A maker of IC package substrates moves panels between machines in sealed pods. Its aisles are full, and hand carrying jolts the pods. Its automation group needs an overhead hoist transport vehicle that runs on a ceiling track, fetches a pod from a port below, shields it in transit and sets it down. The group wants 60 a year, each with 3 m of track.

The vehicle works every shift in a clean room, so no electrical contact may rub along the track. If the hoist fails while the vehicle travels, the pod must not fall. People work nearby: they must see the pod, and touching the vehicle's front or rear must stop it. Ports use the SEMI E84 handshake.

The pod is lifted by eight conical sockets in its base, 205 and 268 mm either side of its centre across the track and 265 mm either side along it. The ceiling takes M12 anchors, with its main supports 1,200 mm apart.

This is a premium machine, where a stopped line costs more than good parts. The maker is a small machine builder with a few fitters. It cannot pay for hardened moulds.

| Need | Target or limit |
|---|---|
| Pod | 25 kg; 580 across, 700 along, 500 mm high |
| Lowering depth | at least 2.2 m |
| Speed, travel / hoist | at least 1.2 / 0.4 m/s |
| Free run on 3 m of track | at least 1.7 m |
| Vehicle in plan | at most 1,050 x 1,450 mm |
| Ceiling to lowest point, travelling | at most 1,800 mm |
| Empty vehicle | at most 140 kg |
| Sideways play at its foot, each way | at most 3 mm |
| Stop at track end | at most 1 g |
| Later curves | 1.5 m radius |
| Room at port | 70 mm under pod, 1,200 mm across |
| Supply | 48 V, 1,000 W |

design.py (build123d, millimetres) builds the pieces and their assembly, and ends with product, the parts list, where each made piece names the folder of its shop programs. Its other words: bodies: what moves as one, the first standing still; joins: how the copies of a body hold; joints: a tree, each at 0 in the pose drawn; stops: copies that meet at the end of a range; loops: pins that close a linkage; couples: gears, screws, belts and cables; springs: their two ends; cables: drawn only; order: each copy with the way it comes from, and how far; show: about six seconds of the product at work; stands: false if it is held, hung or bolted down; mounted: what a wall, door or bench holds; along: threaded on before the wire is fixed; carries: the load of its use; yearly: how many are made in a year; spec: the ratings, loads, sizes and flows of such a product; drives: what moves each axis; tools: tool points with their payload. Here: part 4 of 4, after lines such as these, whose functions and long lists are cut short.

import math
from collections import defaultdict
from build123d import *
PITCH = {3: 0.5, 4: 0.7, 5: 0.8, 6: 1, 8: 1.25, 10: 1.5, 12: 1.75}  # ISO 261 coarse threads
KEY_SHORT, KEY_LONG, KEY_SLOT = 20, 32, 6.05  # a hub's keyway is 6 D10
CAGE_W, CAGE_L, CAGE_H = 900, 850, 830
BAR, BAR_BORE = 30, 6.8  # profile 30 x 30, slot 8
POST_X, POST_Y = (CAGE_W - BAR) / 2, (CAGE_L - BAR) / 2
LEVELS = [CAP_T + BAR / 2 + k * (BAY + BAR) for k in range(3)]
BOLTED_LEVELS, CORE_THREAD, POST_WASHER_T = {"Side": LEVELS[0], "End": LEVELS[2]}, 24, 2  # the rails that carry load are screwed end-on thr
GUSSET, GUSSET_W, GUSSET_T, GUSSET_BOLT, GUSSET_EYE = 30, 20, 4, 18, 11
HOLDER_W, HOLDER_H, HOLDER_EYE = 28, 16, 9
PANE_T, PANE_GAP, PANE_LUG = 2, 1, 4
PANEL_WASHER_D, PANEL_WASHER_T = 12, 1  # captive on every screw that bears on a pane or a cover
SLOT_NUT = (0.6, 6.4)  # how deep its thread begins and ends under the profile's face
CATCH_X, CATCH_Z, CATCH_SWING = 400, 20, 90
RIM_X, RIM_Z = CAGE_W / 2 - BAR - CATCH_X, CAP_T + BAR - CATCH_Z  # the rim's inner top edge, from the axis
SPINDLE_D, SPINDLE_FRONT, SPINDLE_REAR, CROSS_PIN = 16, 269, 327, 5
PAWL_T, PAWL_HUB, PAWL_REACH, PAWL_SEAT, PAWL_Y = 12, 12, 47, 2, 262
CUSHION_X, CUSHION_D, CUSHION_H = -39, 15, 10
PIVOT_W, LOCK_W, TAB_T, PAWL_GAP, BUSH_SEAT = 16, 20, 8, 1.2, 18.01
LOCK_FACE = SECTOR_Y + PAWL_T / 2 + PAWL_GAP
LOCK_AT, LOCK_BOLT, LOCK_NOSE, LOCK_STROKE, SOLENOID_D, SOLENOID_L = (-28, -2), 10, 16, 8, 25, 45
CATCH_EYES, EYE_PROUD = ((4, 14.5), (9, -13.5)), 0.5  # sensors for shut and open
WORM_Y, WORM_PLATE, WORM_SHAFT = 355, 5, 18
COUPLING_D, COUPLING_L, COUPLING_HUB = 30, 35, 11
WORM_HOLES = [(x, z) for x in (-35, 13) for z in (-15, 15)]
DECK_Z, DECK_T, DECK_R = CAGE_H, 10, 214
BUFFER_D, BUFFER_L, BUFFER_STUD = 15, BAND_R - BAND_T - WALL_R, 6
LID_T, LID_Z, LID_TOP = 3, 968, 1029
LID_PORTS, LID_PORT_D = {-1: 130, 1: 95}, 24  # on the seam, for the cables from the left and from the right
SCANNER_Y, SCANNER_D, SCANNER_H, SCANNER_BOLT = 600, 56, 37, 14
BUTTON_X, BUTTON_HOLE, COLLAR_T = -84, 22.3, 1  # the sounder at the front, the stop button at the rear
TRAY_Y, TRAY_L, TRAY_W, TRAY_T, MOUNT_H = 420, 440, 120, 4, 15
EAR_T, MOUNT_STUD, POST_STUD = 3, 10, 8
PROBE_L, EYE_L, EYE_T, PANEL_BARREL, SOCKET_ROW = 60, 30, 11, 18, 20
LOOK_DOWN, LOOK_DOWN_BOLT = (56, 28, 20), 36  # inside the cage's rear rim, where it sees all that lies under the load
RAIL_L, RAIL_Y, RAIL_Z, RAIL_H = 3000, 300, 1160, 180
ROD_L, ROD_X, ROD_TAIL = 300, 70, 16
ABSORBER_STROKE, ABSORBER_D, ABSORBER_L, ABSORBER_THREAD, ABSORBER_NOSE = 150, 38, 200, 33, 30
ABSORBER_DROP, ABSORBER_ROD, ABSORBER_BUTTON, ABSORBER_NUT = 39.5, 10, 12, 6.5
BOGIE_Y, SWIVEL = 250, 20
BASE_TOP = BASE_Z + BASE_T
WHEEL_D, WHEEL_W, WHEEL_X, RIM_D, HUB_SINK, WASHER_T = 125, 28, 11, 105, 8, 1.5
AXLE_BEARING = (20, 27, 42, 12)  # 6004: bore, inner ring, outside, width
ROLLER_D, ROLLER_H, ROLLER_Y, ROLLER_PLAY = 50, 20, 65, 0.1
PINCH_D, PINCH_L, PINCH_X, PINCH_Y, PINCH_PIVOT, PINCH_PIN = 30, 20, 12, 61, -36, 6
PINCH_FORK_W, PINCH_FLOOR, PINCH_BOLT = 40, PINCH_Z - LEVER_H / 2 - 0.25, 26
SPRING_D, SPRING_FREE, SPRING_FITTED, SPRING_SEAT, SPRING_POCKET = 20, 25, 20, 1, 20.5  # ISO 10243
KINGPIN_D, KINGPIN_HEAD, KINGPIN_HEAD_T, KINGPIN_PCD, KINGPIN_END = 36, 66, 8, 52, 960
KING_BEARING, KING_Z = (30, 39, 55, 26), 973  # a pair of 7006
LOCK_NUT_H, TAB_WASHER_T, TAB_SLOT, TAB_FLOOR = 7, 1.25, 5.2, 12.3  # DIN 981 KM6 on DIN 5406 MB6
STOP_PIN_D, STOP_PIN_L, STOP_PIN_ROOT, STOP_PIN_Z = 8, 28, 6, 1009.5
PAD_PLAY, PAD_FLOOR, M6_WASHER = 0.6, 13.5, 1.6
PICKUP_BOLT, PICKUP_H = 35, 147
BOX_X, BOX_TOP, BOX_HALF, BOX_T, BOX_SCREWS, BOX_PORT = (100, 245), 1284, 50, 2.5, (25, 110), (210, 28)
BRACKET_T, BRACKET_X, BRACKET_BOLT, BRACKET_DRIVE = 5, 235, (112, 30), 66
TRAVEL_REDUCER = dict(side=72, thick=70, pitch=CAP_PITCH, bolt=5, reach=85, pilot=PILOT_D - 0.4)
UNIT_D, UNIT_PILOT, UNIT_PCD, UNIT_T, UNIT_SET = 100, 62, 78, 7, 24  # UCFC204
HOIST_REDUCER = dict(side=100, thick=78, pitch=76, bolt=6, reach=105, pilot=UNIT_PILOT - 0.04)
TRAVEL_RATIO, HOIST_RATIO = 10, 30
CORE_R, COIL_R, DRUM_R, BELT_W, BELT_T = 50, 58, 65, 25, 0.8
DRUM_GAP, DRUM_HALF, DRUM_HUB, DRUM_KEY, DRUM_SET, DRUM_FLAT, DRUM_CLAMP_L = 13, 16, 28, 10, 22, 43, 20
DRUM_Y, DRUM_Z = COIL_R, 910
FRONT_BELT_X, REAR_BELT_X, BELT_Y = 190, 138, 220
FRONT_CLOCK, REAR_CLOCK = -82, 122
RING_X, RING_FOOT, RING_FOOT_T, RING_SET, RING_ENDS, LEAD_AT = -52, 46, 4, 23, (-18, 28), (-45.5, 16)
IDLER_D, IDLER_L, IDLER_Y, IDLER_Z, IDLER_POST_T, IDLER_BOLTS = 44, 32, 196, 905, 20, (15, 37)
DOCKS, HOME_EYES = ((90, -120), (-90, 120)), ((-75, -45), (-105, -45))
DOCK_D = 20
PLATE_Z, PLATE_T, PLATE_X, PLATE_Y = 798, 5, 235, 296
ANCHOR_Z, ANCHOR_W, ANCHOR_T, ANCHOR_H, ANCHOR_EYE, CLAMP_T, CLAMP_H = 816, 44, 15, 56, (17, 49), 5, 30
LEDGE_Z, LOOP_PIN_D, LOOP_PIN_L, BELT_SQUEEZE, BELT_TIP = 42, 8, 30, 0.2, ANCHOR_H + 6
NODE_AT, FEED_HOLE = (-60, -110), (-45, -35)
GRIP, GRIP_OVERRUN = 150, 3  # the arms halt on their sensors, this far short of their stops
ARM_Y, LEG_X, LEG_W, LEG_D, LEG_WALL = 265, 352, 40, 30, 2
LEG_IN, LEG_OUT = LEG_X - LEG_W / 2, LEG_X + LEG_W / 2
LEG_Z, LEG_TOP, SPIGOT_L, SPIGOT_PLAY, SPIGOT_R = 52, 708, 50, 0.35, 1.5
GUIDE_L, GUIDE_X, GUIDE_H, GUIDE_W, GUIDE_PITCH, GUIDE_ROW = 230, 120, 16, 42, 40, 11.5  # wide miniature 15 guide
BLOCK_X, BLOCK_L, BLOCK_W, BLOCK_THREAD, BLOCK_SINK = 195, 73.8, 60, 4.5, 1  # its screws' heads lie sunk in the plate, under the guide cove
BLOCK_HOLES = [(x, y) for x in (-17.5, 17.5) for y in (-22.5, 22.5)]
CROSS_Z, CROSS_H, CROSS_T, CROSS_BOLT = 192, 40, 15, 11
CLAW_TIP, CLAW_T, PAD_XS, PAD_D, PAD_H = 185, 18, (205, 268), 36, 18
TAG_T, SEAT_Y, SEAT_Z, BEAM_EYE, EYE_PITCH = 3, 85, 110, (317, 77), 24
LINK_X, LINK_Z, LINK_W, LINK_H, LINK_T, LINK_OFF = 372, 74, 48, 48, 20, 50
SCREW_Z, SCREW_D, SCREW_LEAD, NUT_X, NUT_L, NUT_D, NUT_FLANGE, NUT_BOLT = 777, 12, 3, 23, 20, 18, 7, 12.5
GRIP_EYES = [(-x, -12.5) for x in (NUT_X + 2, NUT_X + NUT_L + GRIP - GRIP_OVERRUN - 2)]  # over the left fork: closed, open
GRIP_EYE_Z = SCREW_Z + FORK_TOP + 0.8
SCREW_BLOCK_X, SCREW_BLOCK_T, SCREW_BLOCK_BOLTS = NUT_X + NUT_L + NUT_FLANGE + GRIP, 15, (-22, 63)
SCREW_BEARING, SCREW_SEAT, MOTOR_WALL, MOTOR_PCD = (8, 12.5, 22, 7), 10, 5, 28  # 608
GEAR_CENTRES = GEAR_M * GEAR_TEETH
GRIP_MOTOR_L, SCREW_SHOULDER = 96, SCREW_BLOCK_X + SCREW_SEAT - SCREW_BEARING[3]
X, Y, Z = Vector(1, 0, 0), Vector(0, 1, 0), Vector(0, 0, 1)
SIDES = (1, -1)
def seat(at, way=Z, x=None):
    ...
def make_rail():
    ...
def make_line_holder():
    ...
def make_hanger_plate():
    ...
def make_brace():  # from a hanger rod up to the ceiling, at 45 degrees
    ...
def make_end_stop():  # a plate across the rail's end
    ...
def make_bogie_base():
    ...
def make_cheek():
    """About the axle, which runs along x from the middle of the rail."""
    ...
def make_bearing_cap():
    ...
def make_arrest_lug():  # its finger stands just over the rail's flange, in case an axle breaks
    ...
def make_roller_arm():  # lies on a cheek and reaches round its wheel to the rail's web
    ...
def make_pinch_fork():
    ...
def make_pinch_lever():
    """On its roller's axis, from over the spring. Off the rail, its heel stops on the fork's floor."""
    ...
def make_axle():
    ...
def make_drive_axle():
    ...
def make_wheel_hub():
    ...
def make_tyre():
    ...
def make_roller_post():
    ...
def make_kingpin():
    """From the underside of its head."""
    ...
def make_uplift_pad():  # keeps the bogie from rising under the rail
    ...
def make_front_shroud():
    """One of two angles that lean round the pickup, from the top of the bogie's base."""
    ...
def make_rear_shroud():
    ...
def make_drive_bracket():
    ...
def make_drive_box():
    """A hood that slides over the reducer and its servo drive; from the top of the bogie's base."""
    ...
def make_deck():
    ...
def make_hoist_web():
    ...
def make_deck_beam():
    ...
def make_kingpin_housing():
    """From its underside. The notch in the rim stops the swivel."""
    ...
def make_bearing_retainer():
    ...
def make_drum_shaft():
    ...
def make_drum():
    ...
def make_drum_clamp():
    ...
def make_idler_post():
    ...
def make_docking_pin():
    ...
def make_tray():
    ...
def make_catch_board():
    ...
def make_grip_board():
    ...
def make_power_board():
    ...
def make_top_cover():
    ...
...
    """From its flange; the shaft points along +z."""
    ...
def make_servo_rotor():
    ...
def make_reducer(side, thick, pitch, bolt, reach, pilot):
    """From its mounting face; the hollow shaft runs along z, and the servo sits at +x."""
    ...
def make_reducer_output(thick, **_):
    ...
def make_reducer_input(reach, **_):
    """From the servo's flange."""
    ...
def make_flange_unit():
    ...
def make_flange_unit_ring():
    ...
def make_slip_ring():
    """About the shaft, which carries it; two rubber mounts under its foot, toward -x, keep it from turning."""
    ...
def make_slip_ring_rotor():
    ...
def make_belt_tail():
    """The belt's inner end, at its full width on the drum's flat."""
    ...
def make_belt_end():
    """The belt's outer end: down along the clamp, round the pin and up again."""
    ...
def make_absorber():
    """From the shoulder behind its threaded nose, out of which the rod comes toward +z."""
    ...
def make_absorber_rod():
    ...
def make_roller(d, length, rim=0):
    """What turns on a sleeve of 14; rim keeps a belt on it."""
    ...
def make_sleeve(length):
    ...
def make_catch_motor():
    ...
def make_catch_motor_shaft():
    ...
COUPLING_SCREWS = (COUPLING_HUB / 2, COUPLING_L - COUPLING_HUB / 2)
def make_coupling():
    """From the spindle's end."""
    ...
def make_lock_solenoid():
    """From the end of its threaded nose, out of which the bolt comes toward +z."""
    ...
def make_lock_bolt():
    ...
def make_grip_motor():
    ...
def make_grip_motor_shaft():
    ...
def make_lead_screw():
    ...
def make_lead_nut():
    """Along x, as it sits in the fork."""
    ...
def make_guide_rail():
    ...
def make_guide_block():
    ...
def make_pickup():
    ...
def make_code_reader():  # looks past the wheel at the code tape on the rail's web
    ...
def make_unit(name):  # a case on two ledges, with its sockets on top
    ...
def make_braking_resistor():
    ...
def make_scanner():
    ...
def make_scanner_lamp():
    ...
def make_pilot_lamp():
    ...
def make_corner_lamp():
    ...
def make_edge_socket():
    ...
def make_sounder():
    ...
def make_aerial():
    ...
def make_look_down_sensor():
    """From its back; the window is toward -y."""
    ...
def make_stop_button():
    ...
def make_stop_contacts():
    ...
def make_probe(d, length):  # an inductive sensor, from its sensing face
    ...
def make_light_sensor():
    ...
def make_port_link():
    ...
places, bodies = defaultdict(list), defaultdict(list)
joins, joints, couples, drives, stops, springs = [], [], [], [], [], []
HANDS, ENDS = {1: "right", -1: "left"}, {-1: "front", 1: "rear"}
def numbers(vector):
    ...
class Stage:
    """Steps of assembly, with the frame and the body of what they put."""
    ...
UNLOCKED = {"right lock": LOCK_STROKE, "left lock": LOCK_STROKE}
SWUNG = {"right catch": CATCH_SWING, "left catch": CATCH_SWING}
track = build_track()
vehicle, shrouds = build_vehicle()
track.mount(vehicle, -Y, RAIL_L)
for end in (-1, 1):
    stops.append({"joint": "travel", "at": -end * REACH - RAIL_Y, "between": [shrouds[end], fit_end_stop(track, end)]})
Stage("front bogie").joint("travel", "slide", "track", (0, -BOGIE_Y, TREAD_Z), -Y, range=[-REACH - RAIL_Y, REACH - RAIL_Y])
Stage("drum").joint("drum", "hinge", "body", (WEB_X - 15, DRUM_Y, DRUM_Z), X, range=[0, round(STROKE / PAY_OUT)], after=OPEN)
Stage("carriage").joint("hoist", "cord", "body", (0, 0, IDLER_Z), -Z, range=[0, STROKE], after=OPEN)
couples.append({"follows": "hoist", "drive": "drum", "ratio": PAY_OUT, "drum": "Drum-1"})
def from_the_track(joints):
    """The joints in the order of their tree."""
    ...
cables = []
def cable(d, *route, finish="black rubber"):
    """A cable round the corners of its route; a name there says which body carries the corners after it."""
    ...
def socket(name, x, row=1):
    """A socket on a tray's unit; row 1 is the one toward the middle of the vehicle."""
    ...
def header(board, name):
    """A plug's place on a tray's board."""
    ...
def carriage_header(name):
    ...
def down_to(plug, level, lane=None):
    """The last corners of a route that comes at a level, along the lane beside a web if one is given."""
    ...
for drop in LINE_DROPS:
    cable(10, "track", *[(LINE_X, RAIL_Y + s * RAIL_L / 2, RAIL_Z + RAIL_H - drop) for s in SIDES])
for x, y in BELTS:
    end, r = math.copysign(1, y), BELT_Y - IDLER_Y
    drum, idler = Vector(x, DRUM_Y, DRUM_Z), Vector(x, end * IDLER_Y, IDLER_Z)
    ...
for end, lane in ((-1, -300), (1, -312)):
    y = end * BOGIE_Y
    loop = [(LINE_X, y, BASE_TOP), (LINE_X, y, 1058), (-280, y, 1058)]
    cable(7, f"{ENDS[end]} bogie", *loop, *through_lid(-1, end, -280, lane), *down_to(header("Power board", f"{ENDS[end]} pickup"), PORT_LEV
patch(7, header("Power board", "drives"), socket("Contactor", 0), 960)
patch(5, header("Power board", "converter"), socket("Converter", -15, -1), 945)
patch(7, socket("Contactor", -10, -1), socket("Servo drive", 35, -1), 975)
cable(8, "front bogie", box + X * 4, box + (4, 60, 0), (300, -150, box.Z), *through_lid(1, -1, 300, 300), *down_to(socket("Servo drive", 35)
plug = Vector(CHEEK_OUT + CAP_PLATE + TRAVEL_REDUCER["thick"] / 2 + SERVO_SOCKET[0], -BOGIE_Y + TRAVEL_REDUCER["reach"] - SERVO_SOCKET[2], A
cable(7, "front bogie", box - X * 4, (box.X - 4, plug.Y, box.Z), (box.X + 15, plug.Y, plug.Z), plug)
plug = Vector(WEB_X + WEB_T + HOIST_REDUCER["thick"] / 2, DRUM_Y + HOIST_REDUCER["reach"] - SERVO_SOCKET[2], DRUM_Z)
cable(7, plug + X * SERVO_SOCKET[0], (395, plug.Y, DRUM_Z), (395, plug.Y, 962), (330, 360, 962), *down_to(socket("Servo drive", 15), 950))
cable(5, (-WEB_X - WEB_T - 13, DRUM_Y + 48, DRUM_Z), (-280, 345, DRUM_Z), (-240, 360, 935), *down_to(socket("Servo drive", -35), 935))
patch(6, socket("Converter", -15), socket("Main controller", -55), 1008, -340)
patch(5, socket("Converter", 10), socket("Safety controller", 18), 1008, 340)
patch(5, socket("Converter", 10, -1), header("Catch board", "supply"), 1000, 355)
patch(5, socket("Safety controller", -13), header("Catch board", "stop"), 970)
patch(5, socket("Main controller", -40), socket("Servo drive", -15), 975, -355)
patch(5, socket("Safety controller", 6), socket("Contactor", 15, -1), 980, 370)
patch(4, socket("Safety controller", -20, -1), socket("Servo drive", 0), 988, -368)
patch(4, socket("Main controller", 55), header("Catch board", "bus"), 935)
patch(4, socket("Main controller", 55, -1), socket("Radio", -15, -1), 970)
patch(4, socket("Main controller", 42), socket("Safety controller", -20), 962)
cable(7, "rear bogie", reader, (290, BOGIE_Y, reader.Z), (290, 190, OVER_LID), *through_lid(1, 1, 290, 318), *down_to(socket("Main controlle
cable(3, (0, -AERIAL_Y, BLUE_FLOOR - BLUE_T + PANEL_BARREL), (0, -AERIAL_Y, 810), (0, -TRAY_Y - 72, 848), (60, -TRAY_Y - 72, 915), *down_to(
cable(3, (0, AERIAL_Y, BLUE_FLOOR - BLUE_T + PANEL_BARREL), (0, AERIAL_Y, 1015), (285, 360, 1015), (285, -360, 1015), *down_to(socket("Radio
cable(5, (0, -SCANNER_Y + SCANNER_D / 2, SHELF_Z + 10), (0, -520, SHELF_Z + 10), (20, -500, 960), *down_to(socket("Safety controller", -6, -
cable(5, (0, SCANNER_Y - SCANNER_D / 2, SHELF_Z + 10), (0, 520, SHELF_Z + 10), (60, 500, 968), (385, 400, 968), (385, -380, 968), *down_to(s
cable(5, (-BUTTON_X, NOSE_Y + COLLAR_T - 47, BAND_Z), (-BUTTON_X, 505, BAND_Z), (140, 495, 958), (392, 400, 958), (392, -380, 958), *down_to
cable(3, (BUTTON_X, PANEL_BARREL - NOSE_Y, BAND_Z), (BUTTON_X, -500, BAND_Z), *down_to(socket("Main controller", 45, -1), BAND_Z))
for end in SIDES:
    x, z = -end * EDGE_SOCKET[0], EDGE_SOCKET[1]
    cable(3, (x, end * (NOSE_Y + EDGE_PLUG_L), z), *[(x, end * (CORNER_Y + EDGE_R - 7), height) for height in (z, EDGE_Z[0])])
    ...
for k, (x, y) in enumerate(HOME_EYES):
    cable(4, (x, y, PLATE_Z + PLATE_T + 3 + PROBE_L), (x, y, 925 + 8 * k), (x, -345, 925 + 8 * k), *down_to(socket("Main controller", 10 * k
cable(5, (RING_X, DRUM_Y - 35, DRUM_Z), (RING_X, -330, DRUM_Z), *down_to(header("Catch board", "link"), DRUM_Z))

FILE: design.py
keyed = Stage("drum", seat((0, DRUM_Y, DRUM_Z), X, Z) * Rot(0, 0, REAR_CLOCK))
for side, start in zip((-1, 1), RING_ENDS):
    (u, v), hub = LEAD_AT, side * (REAR_BELT_X - DRUM_HUB - 8)
    cable(3, "drum", *map(keyed.point, [(-13.5, 0, RING_X + start), (-13.5, 0, hub), (u, -v, hub), (u, -v, side * (REAR_BELT_X - BELT_W / 2 + 2))]))

# The catches' leads run in the rim's inner slot, and go up in the corners of the rear posts.
for side in SIDES:
    leads = [[(CATCH_X - 70, WORM_Y + 19, CATCH_Z + 15.75), (CATCH_X - 70, WORM_Y + 19, 76)]]
    tails = [(x, LOCK_FACE - EYE_PROUD + EYE_L, z) for x, z in CATCH_EYES] + [(LOCK_AT[0], LOCK_FACE + LOCK_W + SOLENOID_L, LOCK_AT[1])]
    for k, (u, y, v) in enumerate(tails):
        x, z, lane, gap, out = CATCH_X + u, CATCH_Z + v, LEVELS[0] - 2.5 * (k - 1), CATCH_X + RIM_X - 6, 280 + 8 * k
        under = [(x, y + 14, z), (min(x + 4, gap), y + 30, 7), (gap, y + 50, 7), (gap, y + 64, lane)] if u < 0 else [(x, y + 14, z), (gap, y + 34, lane)]
        slot = [(POST_X - 10.5, under[-1][1] + 20, lane), (POST_X - 10.5, out - 25, lane), (gap, out, lane), (gap, out + 14, 64 - 4 * k)]
        leads.append([(x, y, z), *under, *slot])
    for k, lead in enumerate(leads):
        x, y, level = CAGE_W / 2 - BAR - 3 - 4 * k, CAGE_L / 2 - BAR - 3, 934 + 4 * k
        window = [(293 + 5 * k, 365, 815), (293 + 5 * k, 365, 868), (394 + 4 * k, 280, 868), (394 + 4 * k, -290, 868), (300, -400, level)]
        route = [(side * u, v, w) for u, v, w in [*lead, (x, y, lead[-1][2]), (x, y, 790), *window]]
        cable(3, *route, *down_to(header("Catch board", (side, k)), level), finish="grey plastic")
x, y, z = BAR + 21 - CAGE_W / 2, CAGE_L / 2 - BAR - 3, LEVELS[0] + 9
along = [(-LOOK_DOWN[0] / 2, y - 6, z), (-100, y - 6, z), (-140, y, z), (-240, y, z), (-280, y, 50), (x, y, 50), (x, y, 790)]
cable(4, *along, (-318, 350, 815), (-318, 350, 1000), (-325, -360, 1000), *down_to(socket("Safety controller", -6), 1000), finish="grey plastic")

# Carriage
plug, inlet = carriage_header("grip"), carriage_header("supply")
for side in SIDES:
    x, y, top, level, hole = side * REAR_BELT_X, BELT_Y + 2.5, ANCHOR_Z + BELT_TIP - 2, ANCHOR_Z + 2 * side, Vector(FEED_HOLE) + X * (2 * side)
    tail = [(x - side * 4, y, top), (x - side * 26, y, top), (x - side * 26, y, level), (x - side * 26, 180, level), (hole.X, 150, level)]
    cable(3, "carriage", *tail, hole + Z * level, hole + Z * plug.Z, (inlet.X + 2 * side, hole.Y, plug.Z), inlet + X * (2 * side))
for k, (x, y) in enumerate(GRIP_EYES, 1):
    end, level = carriage_header((1, k)), GRIP_EYE_Z + EYE_L - 4
    cable(3, "carriage", (x, y - 2.5, level), (x, y - 40, level), (end.X, -150, level), (end.X, -185, level), (end.X, -185, end.Z), end, finish="grey plastic")
cable(4, "carriage", plug, (10, plug.Y, plug.Z), (10, -30, 792), (10, 14, 792), (40, GEAR_CENTRES, SCREW_Z), (SCREW_BLOCK_X + SCREW_BLOCK_T - MOTOR_WALL - GRIP_MOTOR_L, GEAR_CENTRES, SCREW_Z))
for side in SIDES:
    arm, d = f"{HANDS[side]} arm", 7 if side < 0 else 4

    def own(*points):
        return [Vector(side * x, side * y, z) for x, y, z in points]

    leg_y, bar_z, bar_x = LEG_D / 2 + d / 2 + 1 - ARM_Y, CROSS_Z + CROSS_H / 2 + d / 2 + 1, LEG_IN + CROSS_T / 2
    start = [carriage_header(arm), *([(-22, -52, plug.Z), (-12, -18, 791), (-12, 30, 791)] if side < 0 else []), *own((30, -70, 770), (130, -70, 770))]
    loop = own((130, -160, 770), (20, -160, 770), (20, -220, 770))
    drop = own((300, -220, 770), (LEG_X, leg_y, 730), (LEG_X, leg_y, bar_z), (bar_x, leg_y + 60, bar_z), (bar_x, SEAT_Y - 40, bar_z))
    tail = own((LEG_IN - 12, SEAT_Y, bar_z), (LEG_IN - 12, SEAT_Y, 160), (bar_x, SEAT_Y, 145), (bar_x, SEAT_Y, SEAT_Z + 15.5))
    cable(d, "carriage", *start, *loop, arm, *drop, finish="black rubber" if side < 0 else "white plastic")
    cable(3, arm, drop[-1], *tail)
    cable(3, arm, drop[-1], *own((LEG_IN - 12, SEAT_Y - 15, bar_z), (LEG_IN - 12, SEAT_Y - 15, 150), (BEAM_EYE[0], 20, 115), (BEAM_EYE[0], 6 - ARM_Y - LEG_D / 2, 115), (BEAM_EYE[0], 6 - ARM_Y - LEG_D / 2, BEAM_EYE[1] + 15.5)), finish="grey plastic")
    if side < 0:
        x, y = LINK_X - 10, ARM_Y + LEG_D / 2 + TAG_T + LINK_OFF + LINK_T / 2
        cable(6, arm, drop[-1], *own((bar_x, 180, bar_z), (LEG_OUT + 5, 225, bar_z), (LEG_OUT + 5, 295, 180), (x, y, 160), (x, y, LINK_Z + LINK_H / 2)), finish="grey plastic")


# ---------------------------------------------------------------- pieces

ALU, SECTION, SHEET, STAINLESS = "aluminium 6061-T6", "aluminium 6063-T6", "aluminium 5052-H32", "stainless steel 304"
BRIGHT, WHITE, BLACK = "aluminium", "#ecebe8 paint", "#141416 paint"
MADE = [
    (SECTION, BRIGHT, "Rail"),
    (SECTION, "#b9bbba aluminium", "Post, End rail, Side rail, Deck beam"),
    (SECTION, WHITE, "Left leg, Right leg, Cross bar"),
    (ALU, BRIGHT, "End stop, Wheel hub, Deck, Hoist web, Kingpin housing, Bearing retainer, Drum, Idler post, Pivot block, Lock block, Motor bracket, Carriage plate, Belt anchor, Nut fork, Screw block"),
    (ALU, BRIGHT, "Arrest lug, Roller arm, Pinch fork, Pinch lever"),
    (ALU, BLACK, "Bogie base, Cheek, Bearing cap, Claw"),
    (ALU, WHITE, "Shoulder, Tie plate"),
    (SHEET, BRIGHT, "Tray, Stay, Drive bracket"),
    (SHEET, BLACK, "Front shroud, Rear shroud, Nose wall, Scanner shelf"),
    (SHEET, "#3a3a3a paint", "Belly cover"),
    (SHEET, "#8f8a86 paint", "Side panel"),
    (SHEET, WHITE, "Guide cover"),
    (STAINLESS, "stainless steel", "Pawl, Lock sector, Belt clamp, Drum clamp"),
    (STAINLESS, WHITE, "Link plate, Beam plate, Seat strip"),
    ("stainless steel 303", "stainless steel", "Axle, Drive axle, Roller post, Docking pin, Catch spindle"),
    ("mild steel S235", "zinc steel", "Hanger plate, Brace"),
    ("alloy steel 42CrMo4", "blackened steel", "Kingpin"),
    ("steel C45", "steel", "Drum shaft"),
    ("steel C45", "blackened steel", "Motor gear"),
    ("brass C360", "brass", "Screw gear"),
    ("acetal (POM)", "black plastic", "Pad, Uplift pad"),
    ("TPU", "#8a5a1e plastic", "Tyre"),
    ("PVC", "grey plastic", "Line holder"),
    ("PA12", "#1d1d22 plastic", "Drive box"),
    ("PA12", "white plastic", "Gear guard"),
    ("ABS", "#121214 plastic", "Top cover, Fascia"),
    ("ABS", "#3340b8 plastic", "Chin, Skirt"),
    ("ABS", "#e9e9ee plastic", "White band"),
    ("PC", "clear", "End pane, Side pane"),
    ("FR4", "green plastic", "Catch board, Grip board, Power board"),
]


def male(d, start, end, pitch=None):
    return [{"male": True, "d": d, "pitch": pitch or PITCH[d], "from": list(start), "to": list(end)}]


def tapped(d, points, way, depth, pitch=None):
    return [{"male": False, "d": d, "pitch": pitch or PITCH[d], "from": numbers(p), "to": numbers(Vector(p) - way * depth)} for p in points]


def bought(name, material, finish, grams, threads=None):
    return {"bought": name, "material": material, "finish": finish, "grams": grams, **({"threads": threads} if threads else {})}


def barrel(d, pitch):
    return male(d, (0, 0, 0), (0, 0, -PANEL_BARREL), pitch)


def reducer_pieces(name, size, ratio, grams):
    label = f"right-angle reducer {ratio}:1 with hollow shaft 20"
    bolts = tapped(5, [(size["reach"], y, size["thick"] / 2 + z) for y, z in SERVO_BOLTS], X, 12)
    parts = {"": ("aluminium and steel", BLACK, grams[0], bolts), " output": ("steel", "steel", grams[1]), " input": ("steel", "steel", grams[2])}
    return {f"{name} reducer{part}": bought(label, *rest) for part, rest in parts.items()}


SERVO = "servo motor 48 V 400 W, 1.27 N m, 3000 rpm, with spring-applied brake and absolute encoder"
WORM, PLANETARY = "self-locking worm gear motor 24 V, 30 rpm, 1.8 N m", "planetary gear motor 36 mm, 24 V, 1100 rpm, 0.2 N m, with encoder"
TWIN_SCREW, SLIP_RING = "lead screw Tr12 x 3, right and left hand, with two bronze nuts", "through-bore slip ring, bore 20, 6 ways, 24 V 5 A"
FLANGE_UNIT, PAIR = "piloted round flange ball bearing UCFC204, shaft 20", "matched pair of sealed angular contact ball bearings 7006, 30 x 55 x 26"
ROLLER, PULLEY = "polyurethane guide roller 50 x 20 on two ball bearings, bore 8", "flanged belt idler 44 x 32 on two ball bearings, bore 8"
PINCH_ROLLER = "polyurethane pressure roller 30 x 20 on two ball bearings, bore 8"
BELT = "hoist belt 25 x 0.8, steel cords and three copper cores in polyurethane"
ABSORBER = "hydraulic shock absorber M33 x 1.5, stroke 150, 300 J, with return spring and lock nut"
SOUNDER = "panel sounder 24 V for a 22 hole"
SOLENOID = "locking solenoid 24 V 8 W, bolt 10, stroke 8, sprung out, 2.8 kN side load, with position switch"
SCANNER, STOP = "laser obstacle scanner 24 V 3 W with status lamp", "emergency stop switch for a 22 hole, 2 NC, with contact block"

pieces = {name: {"folder": name.lower().replace(" ", "_"), "material": material, "finish": finish} for material, finish, names in MADE for name in names.split(", ")}
pieces["Kingpin"]["threads"] = male(30, (0, 0, KINGPIN_END - BASE_TOP), (0, 0, KING_Z - BASE_TOP), 1.5)
pieces["Docking pin"]["threads"] = male(8, (0, 0, 2.5), (0, 0, 10))
pieces["Deck"]["threads"] = tapped(8, [(x, y, DECK_T) for x, y in DOCKS], Z, DECK_T) + tapped(12, [(x, y, DECK_T) for x, y in HOME_EYES], Z, DECK_T, 1)
pieces["Lock block"]["threads"] = tapped(5, [(x, LOCK_W / 2, z) for x, z in CATCH_EYES], Y, LOCK_W, 0.5) + tapped(LOCK_NOSE, [(LOCK_AT[0], LOCK_W / 2, LOCK_AT[1])], Y, LOCK_W, 1)
pieces["Carriage plate"]["threads"] = tapped(5, [(x, y, PLATE_T) for x, y in GRIP_EYES], Z, PLATE_T, 0.5)
pieces["Pad"]["threads"] = male(10, (0, 0, -3), (0, 0, -11))
pieces["Claw"]["threads"] = tapped(10, [(x, 0, 0) for x in PAD_XS], Z, 11)
pieces |= {name: {"bought": f"{STANDARDS[name.rpartition(' ')[0]]} {name.split()[-1]}"} for name in places if name.rpartition(" ")[0] in STANDARDS}
pieces["Button screw M8x50"]["finish"] = "zinc steel"
pieces |= {f"Panel screw M4x{n}": bought(f"button head screw M4 x {n} with captive washer 12 and nylon patch", "stainless steel", "stainless steel", round(1.3 + 0.08 * n, 1), male(4, (0, 0, 0), (0, 0, PANEL_WASHER_T - n))) for n in (8, 12)}
pieces |= {f"Standoff {n}": bought(f"hexagon spacer M4 x {n}, male and female", "brass", "nickel", round(0.33 * n, 1), male(4, (0, 0, 0), (0, 0, -POST_STUD)) + tapped(4, [(0, 0, n)], Z, min(n - 2, 10))) for n in (10, 50, 60)}
pieces |= reducer_pieces("Travel", TRAVEL_REDUCER, TRAVEL_RATIO, (1450, 380, 170)) | reducer_pieces("Hoist", HOIST_REDUCER, HOIST_RATIO, (2900, 430, 240))
pieces |= {
    "Hanger rod": {"bought": f"ROD M12x{ROD_L}"},
    "Nut M12": {"bought": "ISO4032 M12"},
    "Nut M6": {"bought": "ISO4032 M6"},
    "Washer M6": {"bought": "ISO7089 M6"},
    "Nut M8": {"bought": "ISO4032 M8"},
    "Thin nut M8": {"bought": "ISO4035 M8"},
    "Sensor nut M12": {"bought": "ISO4035 M12x1"},
    "Stop pin": {"bought": f"ISO2338 {STOP_PIN_D}x{STOP_PIN_L}"},
    "Cross pin": {"bought": f"ISO2338 {CROSS_PIN}x{2 * PAWL_HUB}"},
    "Pinch pin": {"bought": f"ISO2338 {PINCH_PIN}x{PINCH_FORK_W}"},
    "Loop pin": {"bought": f"ISO2338 {LOOP_PIN_D}x{LOOP_PIN_L}"},
    "Axle bearing inner": {"bought": "BEARING 6004"},
    "Axle bearing outer": {"bought": "BEARING 6004"},
    "Screw bearing inner": {"bought": "BEARING 608"},
    "Screw bearing outer": {"bought": "BEARING 608"},
    "Swivel bearing inner": bought(PAIR, "bearing steel 100Cr6", "steel", 85),
    "Swivel bearing outer": bought(PAIR, "bearing steel 100Cr6", "steel", 150),
    "Lock nut": bought("bearing lock nut KM6, M30 x 1.5, DIN 981", "steel", "steel", 43, tapped(30, [(0, 0, LOCK_NUT_H)], Z, LOCK_NUT_H, 1.5)),
    "Tab washer": bought("tab washer MB6, DIN 5406", "steel", "steel", 8),
    "Panel nut M8": bought("panel nut M8 x 0.75, 10 across flats", "brass", "nickel", 0.6, tapped(8, [(0, 0, 2)], Z, 2, 0.75)),
    "Slot nut": bought("slide-in T-slot nut for profile 30, slot 8, M6", "steel", "zinc steel", 6.5, tapped(6, [(0, 0, -SLOT_NUT[0])], Z, SLOT_NUT[1] - SLOT_NUT[0])),
    "Wheel washer": bought("large or penny washer M6, 25 x 1.5, zinc steel", "steel", "zinc steel", 5.4),
    "Post washer": bought("large washer M8, 24 x 2, ISO 7093, zinc steel", "steel", "zinc steel", 6.2),
    "Short key": bought("key 6 x 6 x 20, DIN 6885 A", "steel C45", "steel", 5.3),
    "Long key": bought("key 6 x 6 x 32, DIN 6885 A", "steel C45", "steel", 8.7),
    "Catch bush": bought("flanged plain bush 16 x 18 x 17, flange 24, PTFE on steel", "steel", "zinc steel", 8),
    "Docking bush": bought("flanged plain bush 20 x 22 x 6, flange 28, PTFE on steel", "steel", "zinc steel", 4.7),
    "Lid grommet": bought("split rubber grommet for a 24 mm hole, 24 x 8, 3 mm panel, gripping cables of 7 to 8", "rubber", "black rubber", 3.2),
    "Box grommet": bought("rubber grommet for a 24 mm hole, 24 x 18, 2.5 mm panel", "rubber", "black rubber", 1.7),
    "Plate grommet": bought("rubber grommet for a 16 mm hole, 16 x 10, 5 mm panel", "rubber", "black rubber", 1.4),
    "Shock absorber": bought(ABSORBER, "steel", "blackened steel", 1150, male(ABSORBER_THREAD, (0, 0, 0), (0, 0, ABSORBER_NOSE), 1.5)),
    "Absorber rod": bought(ABSORBER, "steel", "chrome", 190),
    "Absorber nut": bought(ABSORBER, "steel", "blackened steel", 25, tapped(ABSORBER_THREAD, [(0, 0, ABSORBER_NUT)], Z, ABSORBER_NUT, 1.5)),
    "Pinch spring": bought(f"die spring ISO 10243 blue, {SPRING_D} x 10, free length {SPRING_FREE}, 98 N/mm", "spring steel", "blue paint", 20),
    "Pawl cushion": bought("polyurethane stop buffer 15 x 10, 80 Shore A, stud M4 x 6", "rubber on steel", "black rubber", 4, male(4, (0, 0, 0), (0, 0, -BUFFER_STUD))),
    "Grip buffer": bought("rubber stop buffer 10 x 20, stud M4 x 10", "rubber on steel", "black rubber", 3.5, male(4, (0, 0, 0), (0, 0, -MOUNT_STUD))),
    "Catch coupling": bought("jaw coupling 30 x 35, bores 16 and 8, spider 80 Shore A, 4 N m", "aluminium and polyurethane", BRIGHT, 48, tapped(4, [(COUPLING_D / 2, 0, COUPLING_SCREWS[0])], X, 7) + tapped(4, [(COUPLING_D / 2, 0, COUPLING_SCREWS[1])], X, 11)),
    "Band mount": bought("soft rubber buffer mount 15 x 30 M4, stud 6 mm and tapped hole", "rubber on steel", "black rubber", 10, male(4, (0, 0, 0), (0, 0, -BUFFER_STUD)) + tapped(4, [(0, 0, BUFFER_L)], Z, 6)),
    "Tray mount": bought("rubber buffer mount 15 x 15 M4, stud 10 mm and tapped hole", "rubber on steel", "black rubber", 7, male(4, (0, 0, 0), (0, 0, -MOUNT_STUD)) + tapped(4, [(0, 0, MOUNT_H)], Z, 4.5)),
    "Gusset": bought("corner bracket 30 x 30 for profile 30, with panel tab M4", "aluminium A380", "#a9abaa aluminium", 15, tapped(4, [(GUSSET_EYE, GUSSET_EYE, GUSSET_W / 2)], Z, PANE_LUG)),
    "Pane holder": bought("panel holder for profile 30, M4", "aluminium A380", "#a9abaa aluminium", 9, tapped(4, [(0, HOLDER_EYE, GUSSET_W / 2)], Z, PANE_LUG)),
    "Post cap": bought("end cap for profile 30 x 30, with ribbed peg", "PA6", "grey plastic", 2.4),
    "Servo": bought(SERVO, "aluminium, steel and copper", BLACK, 1350),
    "Servo rotor": bought(SERVO, "steel", "steel", 380),
    "Flange unit": bought(FLANGE_UNIT, "cast iron", "green paint", 640),
    "Flange unit ring": bought(FLANGE_UNIT, "bearing steel 100Cr6", "steel", 72, tapped(6, [(14.1, 0, UNIT_SET)], X, 4.1)),
    "Slip ring": bought(SLIP_RING, "aluminium and plastic", BRIGHT, 300),
    "Slip ring rotor": bought(SLIP_RING, "brass and plastic", "black plastic", 110, tapped(4, [(-17, 0, RING_SET)], -X, 7)),
    "Belt coil": bought(BELT, "TPU", "grey plastic", 130),
    "Belt tail": bought(BELT, "TPU", "grey plastic", 1.3),
    "Belt end": bought(BELT, "TPU", "grey plastic", 3),
    "Guide roller": bought(ROLLER, "polyurethane on aluminium", "#8a5a1e plastic", 60),
    "Guide roller sleeve": bought(ROLLER, "steel", "steel", 30),
    "Pinch roller": bought(PINCH_ROLLER, "polyurethane on aluminium", "#8a5a1e plastic", 14),
    "Pinch roller sleeve": bought(PINCH_ROLLER, "steel", "steel", 30),
    "Idler": bought(PULLEY, "aluminium", BRIGHT, 100),
    "Idler sleeve": bought(PULLEY, "steel", "steel", 50),
    "Catch motor": bought(WORM, "zinc alloy and steel", "zinc steel", 390, tapped(4, [(x, y, 0) for x, y in WORM_HOLES], Z, 6.5)),
    "Catch motor shaft": bought(WORM, "steel", "steel", 12),
    "Lock solenoid": bought(SOLENOID, "steel and copper", "zinc steel", 150, male(LOCK_NOSE, (0, 0, 0), (0, 0, -LOCK_W), 1)),
    "Lock bolt": bought(SOLENOID, "stainless steel", "steel", 39),
    "Grip motor": bought(PLANETARY, "steel and zinc", "steel", 360, tapped(3, [(x, y, 0) for x, y in motor_bolts()], Z, 7)),
    "Grip motor shaft": bought(PLANETARY, "steel", "steel", 13),
    "Lead screw": bought(TWIN_SCREW, "stainless steel", "steel", 380),
    "Lead nut": bought(TWIN_SCREW, "bronze", "bronze", 45),
    "Guide rail": bought("wide profile rail, miniature 15, 42 x 9.5, 230 long", "stainless steel", "steel", 660),
    "Guide block": bought("ball carriage for wide profile rail, miniature 15, long, 120 N m", "stainless steel", "steel", 215, tapped(4, [(x, y, GUIDE_H) for x, y in BLOCK_HOLES], Z, BLOCK_THREAD)),
    "Pickup": bought("inductive power pickup with rectifier, 48 V 750 W", "ferrite and copper, potted", "black plastic", 2500, tapped(6, [(0, s * PICKUP_BOLT, 0) for s in SIDES], -Z, 14)),
    "Code reader": bought("position code reader 24 V 3 W, on its bracket", "plastic and aluminium", "black plastic", 260, tapped(5, [(0, s * BRACKET_BOLT[1], 0) for s in SIDES], -Z, 12)),
    "Main controller": bought("vehicle controller 24 V 12 W", "aluminium and boards", BRIGHT, 520),
    "Safety controller": bought("safety controller 24 V 4 W, two channels, with two relay contacts of 6 A", "plastic and boards", "yellow plastic", 240),
    "Radio": bought("wireless LAN client 24 V 3 W", "aluminium and boards", BRIGHT, 110),
    "Servo drive": bought("servo drive 48 V, 12 A, 36 A peak, with brake output, brake chopper and safe torque off", "aluminium and boards", BLACK, 330),
    "Converter": bought("DC-DC converter 48 V to 24 V, 150 W", "aluminium, potted", BRIGHT, 230),
    "Contactor": bought("DC safety contactor 48 V 80 A, coil 24 V", "plastic and copper", "grey plastic", 330),
    "Braking resistor": bought("braking resistor 4.7 ohm 100 W, aluminium housed", "aluminium", BRIGHT, 320),
    "Scanner": bought(SCANNER, "PC", "#1a1416 plastic", 110, tapped(3, [(s * SCANNER_BOLT, -SCANNER_BOLT, 0) for s in SIDES], -Z, 7)),
    "Scanner lamp": bought(SCANNER, "PC", "#d8452a plastic", 12),
    "Pilot lamp": bought("panel indicator lamp 8 mm, LED, 24 V DC, white", "brass", "grey plastic", 4.5, barrel(8, 0.75)),
    "Corner lamp": bought("LED marker lamp 55 x 40, 24 V 1 W, on a hollow stud M8", "PC", "#8f8d86 plastic", 16, barrel(8, 0.75)),
    "Safety edge": bought("self-adhesive pressure-sensitive safety edge 15 x 30, EN ISO 13856-2, with 8k2 end resistor and lead", "rubber EPDM", "black rubber", 480),
    "Edge socket": bought("panel socket M8, 3 poles, with its plug", "brass", "nickel", 9, barrel(8, 0.75)),
    "Sounder": bought(SOUNDER, "PA6", "#3a3c40 plastic", 24, barrel(22, 1.5)),
    "Sounder nut": bought(SOUNDER, "PA6", "grey plastic", 2, tapped(22, [(0, 0, 6)], Z, 6, 1.5)),
    "Aerial": bought("stub aerial 2.4 and 5 GHz, M12 mount", "plastic and brass", "black plastic", 16, barrel(12, 1)),
    "Look-down sensor": bought("time-of-flight area sensor 24 V 3 W, field 90 x 70 degrees, 5 m", "aluminium and plastic", "grey plastic", 60),
    "Stop button": bought(STOP, "PA6", "red plastic", 32, barrel(22, 1.5)),
    "Stop button nut": bought(STOP, "PA6", "grey plastic", 2, tapped(22, [(0, 0, 6)], Z, 6, 1.5)),
    "Stop collar": bought("yellow backing disc 44 for an emergency stop in a 22 hole", "PA6", "yellow plastic", 1.3),
    "Stop contacts": bought(STOP, "PA6", "grey plastic", 34),
    "Home sensor": bought("inductive sensor M12, 24 V, 4 mm on all metals", "brass", "nickel", 28, male(12, (0, 0, 0), (0, 0, PROBE_L), 1)),
    "Catch sensor": bought("inductive sensor M5, 24 V, 2 mm", "stainless steel", "steel", 3.5, male(5, (0, 0, 0), (0, 0, EYE_L), 0.5)),
    "Grip sensor": bought("inductive sensor M5, 24 V, 1.5 mm on all metals, side lead", "stainless steel", "steel", 3.5, male(5, (0, 0, 0), (0, 0, EYE_L), 0.5)),
    "Light sensor": bought("photoelectric sensor 24 V, 20 x 31 x 11", "PBT", "grey plastic", 9),
    "Port link": bought("optical data link to SEMI E84, 8 inputs and 8 outputs, 24 V", "PC", "black plastic", 55),
}


def copies(name, shape):
    return [place * shape for place in places[name]]


if __name__ == "__main__":
    assembly = Compound(children=[
        *copies("Rail", make_rail()),  # Rail
        *copies("Hanger plate", make_hanger_plate()),  # Hanger plate
        *copies("Line holder", make_line_holder()),  # Line holder
        *copies("Brace", make_brace()),  # Brace
        *copies("Deck", make_deck()),  # Deck
        *copies("Idler post", make_idler_post()),  # Idler post
        *copies("Hoist web", make_hoist_web()),  # Hoist web
        *copies("Drum shaft", make_drum_shaft()),  # Drum shaft
        *copies("Drum", make_drum()),  # Drum
        *copies("Drum clamp", make_drum_clamp()),  # Drum clamp
        *copies("Docking pin", make_docking_pin()),  # Docking pin
        *copies("Tray", make_tray()),  # Tray
        *copies("Catch board", make_catch_board()),  # Catch board
        *copies("Scanner shelf", make_scanner_shelf()),  # Scanner shelf
        *copies("Power board", make_power_board()),  # Power board
        *copies("Stay", make_stay()),  # Stay
        *copies("Kingpin housing", make_kingpin_housing()),  # Kingpin housing
        *copies("Bearing retainer", make_bearing_retainer()),  # Bearing retainer
        *copies("Deck beam", make_deck_beam()),  # Deck beam
        *copies("Bogie base", make_bogie_base()),  # Bogie base
        *copies("Kingpin", make_kingpin()),  # Kingpin
        *copies("Uplift pad", make_uplift_pad()),  # Uplift pad
        *copies("Pinch fork", make_pinch_fork()),  # Pinch fork
        *copies("Pinch lever", make_pinch_lever()),  # Pinch lever
        *copies("Cheek", make_cheek()),  # Cheek
        *copies("Drive axle", make_drive_axle()),  # Drive axle
        *copies("Bearing cap", make_bearing_cap()),  # Bearing cap
        *copies("Wheel hub", make_wheel_hub()),  # Wheel hub
        *copies("Tyre", make_tyre()),  # Tyre
        *copies("Roller post", make_roller_post()),  # Roller post
        *copies("Arrest lug", make_arrest_lug()),  # Arrest lug
        *copies("Roller arm", make_roller_arm()),  # Roller arm
        *copies("Axle", make_axle()),  # Axle
        *copies("Drive bracket", make_drive_bracket()),  # Drive bracket
        *copies("Drive box", make_drive_box()),  # Drive box
        *copies("Rear shroud", make_rear_shroud()),  # Rear shroud
        *copies("Front shroud", make_front_shroud()),  # Front shroud
        *copies("Carriage plate", make_carriage_plate()),  # Carriage plate
        *copies("Belt anchor", make_belt_anchor()),  # Belt anchor
        *copies("Belt clamp", make_belt_clamp()),  # Belt clamp
        *copies("Grip board", make_grip_board()),  # Grip board
        *copies("Nut fork", make_nut_fork()),  # Nut fork
        *copies("Screw block", make_screw_block()),  # Screw block
        *copies("Motor gear", make_motor_gear()),  # Motor gear
        *copies("Screw gear", make_screw_gear()),  # Screw gear
        *copies("Gear guard", make_gear_guard()),  # Gear guard
        *copies("Cross bar", make_cross_bar()),  # Cross bar
        *copies("Right leg", make_right_leg()),  # Right leg
        *copies("Claw", make_claw()),  # Claw
        *copies("Pad", make_pad()),  # Pad
        *copies("Shoulder", make_shoulder()),  # Shoulder
        *copies("Left leg", make_left_leg()),  # Left leg
        *copies("Beam plate", make_beam_plate()),  # Beam plate
        *copies("Seat strip", make_seat_strip()),  # Seat strip
        *copies("Tie plate", make_tie_plate()),  # Tie plate
        *copies("Link plate", make_link_plate()),  # Link plate
        *copies("Guide cover", make_guide_cover()),  # Guide cover
        *copies("Belly cover", make_belly_cover()),  # Belly cover
        *copies("Post", make_post()),  # Post
        *copies("End rail", make_end_rail()),  # End rail
        *copies("Side rail", make_side_rail()),  # Side rail
        *copies("Catch spindle", make_catch_spindle()),  # Catch spindle
        *copies("Lock block", make_lock_block()),  # Lock block
        *copies("Lock sector", make_lock_sector()),  # Lock sector
        *copies("Pawl", make_pawl()),  # Pawl
        *copies("Pivot block", make_pivot_block()),  # Pivot block
        *copies("Motor bracket", make_motor_bracket()),  # Motor bracket
        *copies("End pane", make_end_pane()),  # End pane
        *copies("Side pane", make_side_pane()),  # Side pane
        *copies("Nose wall", make_nose_wall()),  # Nose wall
        *copies("Side panel", make_side_panel()),  # Side panel
        *copies("Skirt", make_skirt()),  # Skirt
        *copies("Chin", make_chin()),  # Chin
        *copies("Fascia", make_fascia()),  # Fascia
        *copies("White band", make_white_band()),  # White band
        *copies("Top cover", make_top_cover()),  # Top cover
        *copies("End stop", make_end_stop()),  # End stop
        *copies("Washer M6", make_ring(6.4, 12, M6_WASHER)),  # Washer M6
        *copies("Nut M6", make_nut(6, 10, 5.2)),  # Nut M6
        *copies("Hanger rod", make_hanger_rod()),  # Hanger rod
        *copies("Nut M12", make_nut(12, 18, 10.8)),  # Nut M12
        *copies("Idler sleeve", make_sleeve(IDLER_L)),  # Idler sleeve
        *copies("Idler", make_roller(IDLER_D, IDLER_L, 2)),  # Idler
        *copies("Flange unit", make_flange_unit()),  # Flange unit
        *copies("Flange unit ring", make_flange_unit_ring()),  # Flange unit ring
        *copies("Long key", make_key(KEY_LONG)),  # Long key
        *copies("Slip ring rotor", make_slip_ring_rotor()),  # Slip ring rotor
        *copies("Slip ring", make_slip_ring()),  # Slip ring
        *copies("Belt tail", make_belt_tail()),  # Belt tail
        *copies("Belt coil", make_ring(2 * CORE_R, 2 * COIL_R, BELT_W, -BELT_W / 2)),  # Belt coil
        *copies("Hoist reducer output", make_reducer_output(**HOIST_REDUCER)),  # Hoist reducer output
        *copies("Hoist reducer input", make_reducer_input(**HOIST_REDUCER)),  # Hoist reducer input
        *copies("Hoist reducer", make_reducer(**HOIST_REDUCER)),  # Hoist reducer
        *copies("Servo", make_servo()),  # Servo
        *copies("Servo rotor", make_servo_rotor()),  # Servo rotor
        *copies("Braking resistor", make_braking_resistor()),  # Braking resistor
        *copies("Home sensor", make_probe(12, PROBE_L)),  # Home sensor
        *copies("Sensor nut M12", make_nut(12, 18, 6)),  # Sensor nut M12
        *copies("Tray mount", make_buffer(15, MOUNT_H, 4, MOUNT_STUD, 4.5)),  # Tray mount
        *copies("Main controller", make_unit("Main controller")),  # Main controller
        *copies("Standoff 10", make_standoff(10)),  # Standoff 10
        *copies("Safety controller", make_unit("Safety controller")),  # Safety controller
        *copies("Radio", make_unit("Radio")),  # Radio
        *copies("Standoff 60", make_standoff(60)),  # Standoff 60
        *copies("Scanner", make_scanner()),  # Scanner
        *copies("Scanner lamp", make_scanner_lamp()),  # Scanner lamp
        *copies("Servo drive", make_unit("Servo drive")),  # Servo drive
        *copies("Converter", make_unit("Converter")),  # Converter
        *copies("Contactor", make_unit("Contactor")),  # Contactor
        *copies("Stop button", make_stop_button()),  # Stop button
        *copies("Stop button nut", make_ring(22, 29, 6)),  # Stop button nut

        *copies("Stop contacts", make_stop_contacts()),  # Stop contacts
        *copies("Stop collar", make_ring(BUTTON_HOLE, 44, COLLAR_T)),  # Stop collar
        *copies("Sounder", make_sounder()),  # Sounder
        *copies("Sounder nut", make_ring(22, 29, 6)),  # Sounder nut
        *copies("Swivel bearing outer", make_outer_ring(KING_BEARING)),  # Swivel bearing outer
        *copies("Swivel bearing inner", make_inner_ring(KING_BEARING)),  # Swivel bearing inner
        *copies("Slot nut", make_slot_nut()),  # Slot nut
        *copies("Stop pin", make_pin(STOP_PIN_D, STOP_PIN_L)),  # Stop pin
        *copies("Pinch spring", make_ring(SPRING_D / 2, SPRING_D, SPRING_FITTED)),  # Pinch spring
        *copies("Pinch pin", make_pin(PINCH_PIN, PINCH_FORK_W)),  # Pinch pin
        *copies("Pinch roller sleeve", make_sleeve(PINCH_L)),  # Pinch roller sleeve
        *copies("Pinch roller", make_roller(PINCH_D, PINCH_L)),  # Pinch roller
        *copies("Axle bearing inner", make_inner_ring(AXLE_BEARING)),  # Axle bearing inner
        *copies("Axle bearing outer", make_outer_ring(AXLE_BEARING)),  # Axle bearing outer
        *copies("Short key", make_key(KEY_SHORT)),  # Short key
        *copies("Wheel washer", make_ring(6.4, 25, WASHER_T)),  # Wheel washer
        *copies("Guide roller sleeve", make_sleeve(ROLLER_H)),  # Guide roller sleeve
        *copies("Guide roller", make_roller(ROLLER_D, ROLLER_H)),  # Guide roller
        *copies("Pickup", make_pickup()),  # Pickup
        *copies("Travel reducer output", make_reducer_output(**TRAVEL_REDUCER)),  # Travel reducer output
        *copies("Travel reducer input", make_reducer_input(**TRAVEL_REDUCER)),  # Travel reducer input
        *copies("Travel reducer", make_reducer(**TRAVEL_REDUCER)),  # Travel reducer
        *copies("Box grommet", make_grommet(LID_PORT_D, BOX_T, 18)),  # Box grommet
        *copies("Tab washer", make_tab_washer()),  # Tab washer
        *copies("Lock nut", make_lock_nut()),  # Lock nut
        *copies("Code reader", make_code_reader()),  # Code reader
        *copies("Docking bush", make_bush(DOCK_D, PLATE_T)),  # Docking bush
        *copies("Plate grommet", make_grommet(16, PLATE_T, 10)),  # Plate grommet
        *copies("Nut M8", make_nut(8, 13, 6.8)),  # Nut M8
        *copies("Thin nut M8", make_nut(8, 13, 4)),  # Thin nut M8
        *copies("Belt end", make_belt_end()),  # Belt end
        *copies("Loop pin", make_pin(LOOP_PIN_D, LOOP_PIN_L)),  # Loop pin
        *copies("Lead screw", make_lead_screw()),  # Lead screw
        *copies("Lead nut", make_lead_nut()),  # Lead nut
        *copies("Grip buffer", make_buffer(10, NUT_X - GRIP_OVERRUN, 4, MOUNT_STUD)),  # Grip buffer
        *copies("Grip sensor", make_probe(5, EYE_L)),  # Grip sensor
        *copies("Screw bearing outer", make_outer_ring(SCREW_BEARING)),  # Screw bearing outer
        *copies("Screw bearing inner", make_inner_ring(SCREW_BEARING)),  # Screw bearing inner
        *copies("Grip motor", make_grip_motor()),  # Grip motor
        *copies("Grip motor shaft", make_grip_motor_shaft()),  # Grip motor shaft
        *copies("Guide rail", make_guide_rail()),  # Guide rail
        *copies("Guide block", make_guide_block()),  # Guide block
        *copies("Light sensor", make_light_sensor()),  # Light sensor
        *copies("Port link", make_port_link()),  # Port link
        *copies("Standoff 50", make_standoff(50)),  # Standoff 50
        *copies("Gusset", make_gusset()),  # Gusset
        *copies("Pane holder", make_pane_holder()),  # Pane holder
        *copies("Post washer", make_ring(8.4, 24, POST_WASHER_T)),  # Post washer
        *copies("Post cap", make_post_cap()),  # Post cap
        *copies("Catch bush", make_bush(SPINDLE_D, PIVOT_W)),  # Catch bush
        *copies("Lock solenoid", make_lock_solenoid()),  # Lock solenoid
        *copies("Lock bolt", make_lock_bolt()),  # Lock bolt
        *copies("Catch sensor", make_probe(5, EYE_L)),  # Catch sensor
        *copies("Cross pin", make_pin(CROSS_PIN, 2 * PAWL_HUB)),  # Cross pin
        *copies("Pawl cushion", make_buffer(CUSHION_D, CUSHION_H, 4, BUFFER_STUD)),  # Pawl cushion
        *copies("Catch coupling", make_coupling()),  # Catch coupling
        *copies("Catch motor", make_catch_motor()),  # Catch motor
        *copies("Catch motor shaft", make_catch_motor_shaft()),  # Catch motor shaft
        *copies("Edge socket", make_edge_socket()),  # Edge socket
        *copies("Panel nut M8", make_nut(8, 10, 2)),  # Panel nut M8
        *copies("Pilot lamp", make_pilot_lamp()),  # Pilot lamp
        *copies("Corner lamp", make_corner_lamp()),  # Corner lamp
        *copies("Look-down sensor", make_look_down_sensor()),  # Look-down sensor
        *copies("Band mount", make_buffer(BUFFER_D, BUFFER_L, 4, BUFFER_STUD, 6)),  # Band mount
        *copies("Aerial", make_aerial()),  # Aerial
        *copies("Safety edge", make_safety_edge()),  # Safety edge
        *copies("Lid grommet", make_grommet(LID_PORT_D, LID_T, 8)),  # Lid grommet
        *copies("Shock absorber", make_absorber()),  # Shock absorber
        *copies("Absorber rod", make_absorber_rod()),  # Absorber rod
        *copies("Absorber nut", make_nut(ABSORBER_THREAD, 38, ABSORBER_NUT)),  # Absorber nut
        *copies("Button screw M3x8", make_button_screw(3, 8)),  # Button screw M3x8
        *copies("Button screw M4x6", make_button_screw(4, 6)),  # Button screw M4x6
        *copies("Button screw M4x8", make_button_screw(4, 8)),  # Button screw M4x8
        *copies("Button screw M4x10", make_button_screw(4, 10)),  # Button screw M4x10
        *copies("Button screw M4x14", make_button_screw(4, 14)),  # Button screw M4x14
        *copies("Button screw M4x16", make_button_screw(4, 16)),  # Button screw M4x16
        *copies("Button screw M5x12", make_button_screw(5, 12)),  # Button screw M5x12
        *copies("Button screw M5x16", make_button_screw(5, 16)),  # Button screw M5x16
        *copies("Button screw M6x12", make_button_screw(6, 12)),  # Button screw M6x12
        *copies("Button screw M8x35", make_button_screw(8, 35)),  # Button screw M8x35
        *copies("Button screw M8x50", make_button_screw(8, 50)),  # Button screw M8x50
        *copies("Button screw M8x65", make_button_screw(8, 65)),  # Button screw M8x65
        *copies("Cap screw M3x10", make_cap_screw(3, 10)),  # Cap screw M3x10
        *copies("Cap screw M3x14", make_cap_screw(3, 14)),  # Cap screw M3x14
        *copies("Cap screw M4x8", make_cap_screw(4, 8)),  # Cap screw M4x8
        *copies("Cap screw M4x10", make_cap_screw(4, 10)),  # Cap screw M4x10
        *copies("Cap screw M4x12", make_cap_screw(4, 12)),  # Cap screw M4x12
        *copies("Cap screw M4x16", make_cap_screw(4, 16)),  # Cap screw M4x16
        *copies("Cap screw M4x25", make_cap_screw(4, 25)),  # Cap screw M4x25
        *copies("Cap screw M5x12", make_cap_screw(5, 12)),  # Cap screw M5x12
        *copies("Cap screw M5x16", make_cap_screw(5, 16)),  # Cap screw M5x16
        *copies("Cap screw M5x20", make_cap_screw(5, 20)),  # Cap screw M5x20
        *copies("Cap screw M5x25", make_cap_screw(5, 25)),  # Cap screw M5x25
        *copies("Cap screw M5x90", make_cap_screw(5, 90)),  # Cap screw M5x90
        *copies("Cap screw M6x12", make_cap_screw(6, 12)),  # Cap screw M6x12
        *copies("Cap screw M6x16", make_cap_screw(6, 16)),  # Cap screw M6x16
        *copies("Cap screw M6x20", make_cap_screw(6, 20)),  # Cap screw M6x20
        *copies("Cap screw M6x25", make_cap_screw(6, 25)),  # Cap screw M6x25
        *copies("Cap screw M6x35", make_cap_screw(6, 35)),  # Cap screw M6x35
        *copies("Cap screw M6x90", make_cap_screw(6, 90)),  # Cap screw M6x90
        *copies("Cap screw M8x25", make_cap_screw(8, 25)),  # Cap screw M8x25
        *copies("Cap screw M8x30", make_cap_screw(8, 30)),  # Cap screw M8x30
        *copies("Cap screw M8x35", make_cap_screw(8, 35)),  # Cap screw M8x35
        *copies("Cap screw M8x50", make_cap_screw(8, 50)),  # Cap screw M8x50
        *copies("Cap screw M10x20", make_cap_screw(10, 20)),  # Cap screw M10x20
        *copies("Cap screw M10x35", make_cap_screw(10, 35)),  # Cap screw M10x35
        *copies("Countersunk screw M4x8", make_countersunk_screw(4, 8)),  # Countersunk screw M4x8
        *copies("Countersunk screw M4x12", make_countersunk_screw(4, 12)),  # Countersunk screw M4x12
        *copies("Countersunk screw M5x16", make_countersunk_screw(5, 16)),  # Countersunk screw M5x16
        *copies("Panel screw M4x8", make_panel_screw(4, 8)),  # Panel screw M4x8
        *copies("Panel screw M4x12", make_panel_screw(4, 12)),  # Panel screw M4x12
        *copies("Set screw M4x6", make_set_screw(4, 6)),  # Set screw M4x6
        *copies("Set screw M4x10", make_set_screw(4, 10)),  # Set screw M4x10
        *copies("Set screw M6x6", make_set_screw(6, 6)),  # Set screw M6x6
    ])

product = {
    "name": "Overhead hoist transport vehicle",
    "yearly": 60,
    "pieces": pieces,
    "bodies": dict(bodies),
    "joins": joins,
    "joints": from_the_track(joints),
    "loops": [{"between": ["track", "rear bogie"], "type": "slot", "at": [0, BOGIE_Y + s * ROLLER_Y, RAIL_Z + ROLLER_H / 2], "axis": [0, 0, 1], "along": [0, 1, 0]} for s in SIDES],
    "stops": stops,
    "springs": springs,
    "couples": couples,
    "drives": drives,
    "carries": [{"on": [f"Pad-{k + 1}" for k in range(len(places["Pad"]))], "newtons": 250}],
    "tools": [{"on": "Carriage plate-1", "at": [0, 0, LEG_Z + PAD_H], "payload_kg": 25}],
    # 48 V, 31 A: litz line > two pickups of 750 W > power board (surge diode, bus capacitors, fuses).
    #   25 A fuse > contactor > hoist servo drive > travel servo drive (one cable with bus and safe torque off).
    #   Each drive gives 12 A, 36 A peak; one cable takes power, brake and encoder to its servo. The hoist drive switches the braking resistor.
    # 24 V, 6 A: power board, 5 A fuse > converter > main controller, safety controller, catch board.
    #   Main controller: radio with two aerials, code reader, two home sensors, twelve lamps, sounder, bus to the drives, CAN to both boards (120 ohms at each end).
    #     It hoists only with the gripper's closed or open sensor made, and halts when the hoist's torque shows a slack or snagged belt.
    #   Safety controller: stop button (two channels), two safety edges, a scanner at each end, look-down sensor.
    #     It drops the contactor and the servo drives' torque, so that the brakes fall in, and opens the motor rail: all seven drives are cut.
    #   Catch board, 4 A fuse: four catch sensors, the locks' switches. Grip board, 2 A fuse: encoder, closed and open sensors,
    #     a cable down each arm to its load sensor and seat sensor; the left one also takes 8 inputs and 8 outputs to the port link.
    # 24 V motor rail, 3 A: catch board's fuse > two relay contacts of the safety controller in series > catch board.
    #   The relay's lead ends in a Mini-Fit Jr. plug and the converter's in a JST VH, so neither fits the other's header.
    #   It alone feeds two catch motors (0.6 A, limited to 1.5 A), two lock solenoids (0.33 A) and the grip motor (1 A, 2 A fuse).
    # Catch board > slip ring > copper cores of the rear belts (left: 24 V, motor rail, 0 V; right: CAN, 0 V) > grip board.
    "cables": cables,
    "order": track.steps,
    "show": [
        {"move": {"travel": -900}, "seconds": 1.5},
        {"move": UNLOCKED, "seconds": 0.2},
        {"move": SWUNG, "seconds": 0.7},
        {"move": {"drum": 1500}, "seconds": 2},
        {"move": {"grip": GRIP - GRIP_OVERRUN}, "seconds": 1},
        {"move": {"grip": 0}, "seconds": 1},
        {"move": {"drum": 0}, "seconds": 2},
        {"move": dict.fromkeys(SWUNG, 0), "seconds": 0.7},
        {"move": dict.fromkeys(UNLOCKED, 0), "seconds": 0.2},
        {"move": {"travel": 0}, "seconds": 1.5},
    ],
    "stands": False,
    "mounted": [f"{name}-{k + 1}" for name in ("Hanger rod", "Brace") for k in range(len(places[name]))],
    "spec": {"grams": 158000, "volts": 48, "watts": 1000},
}
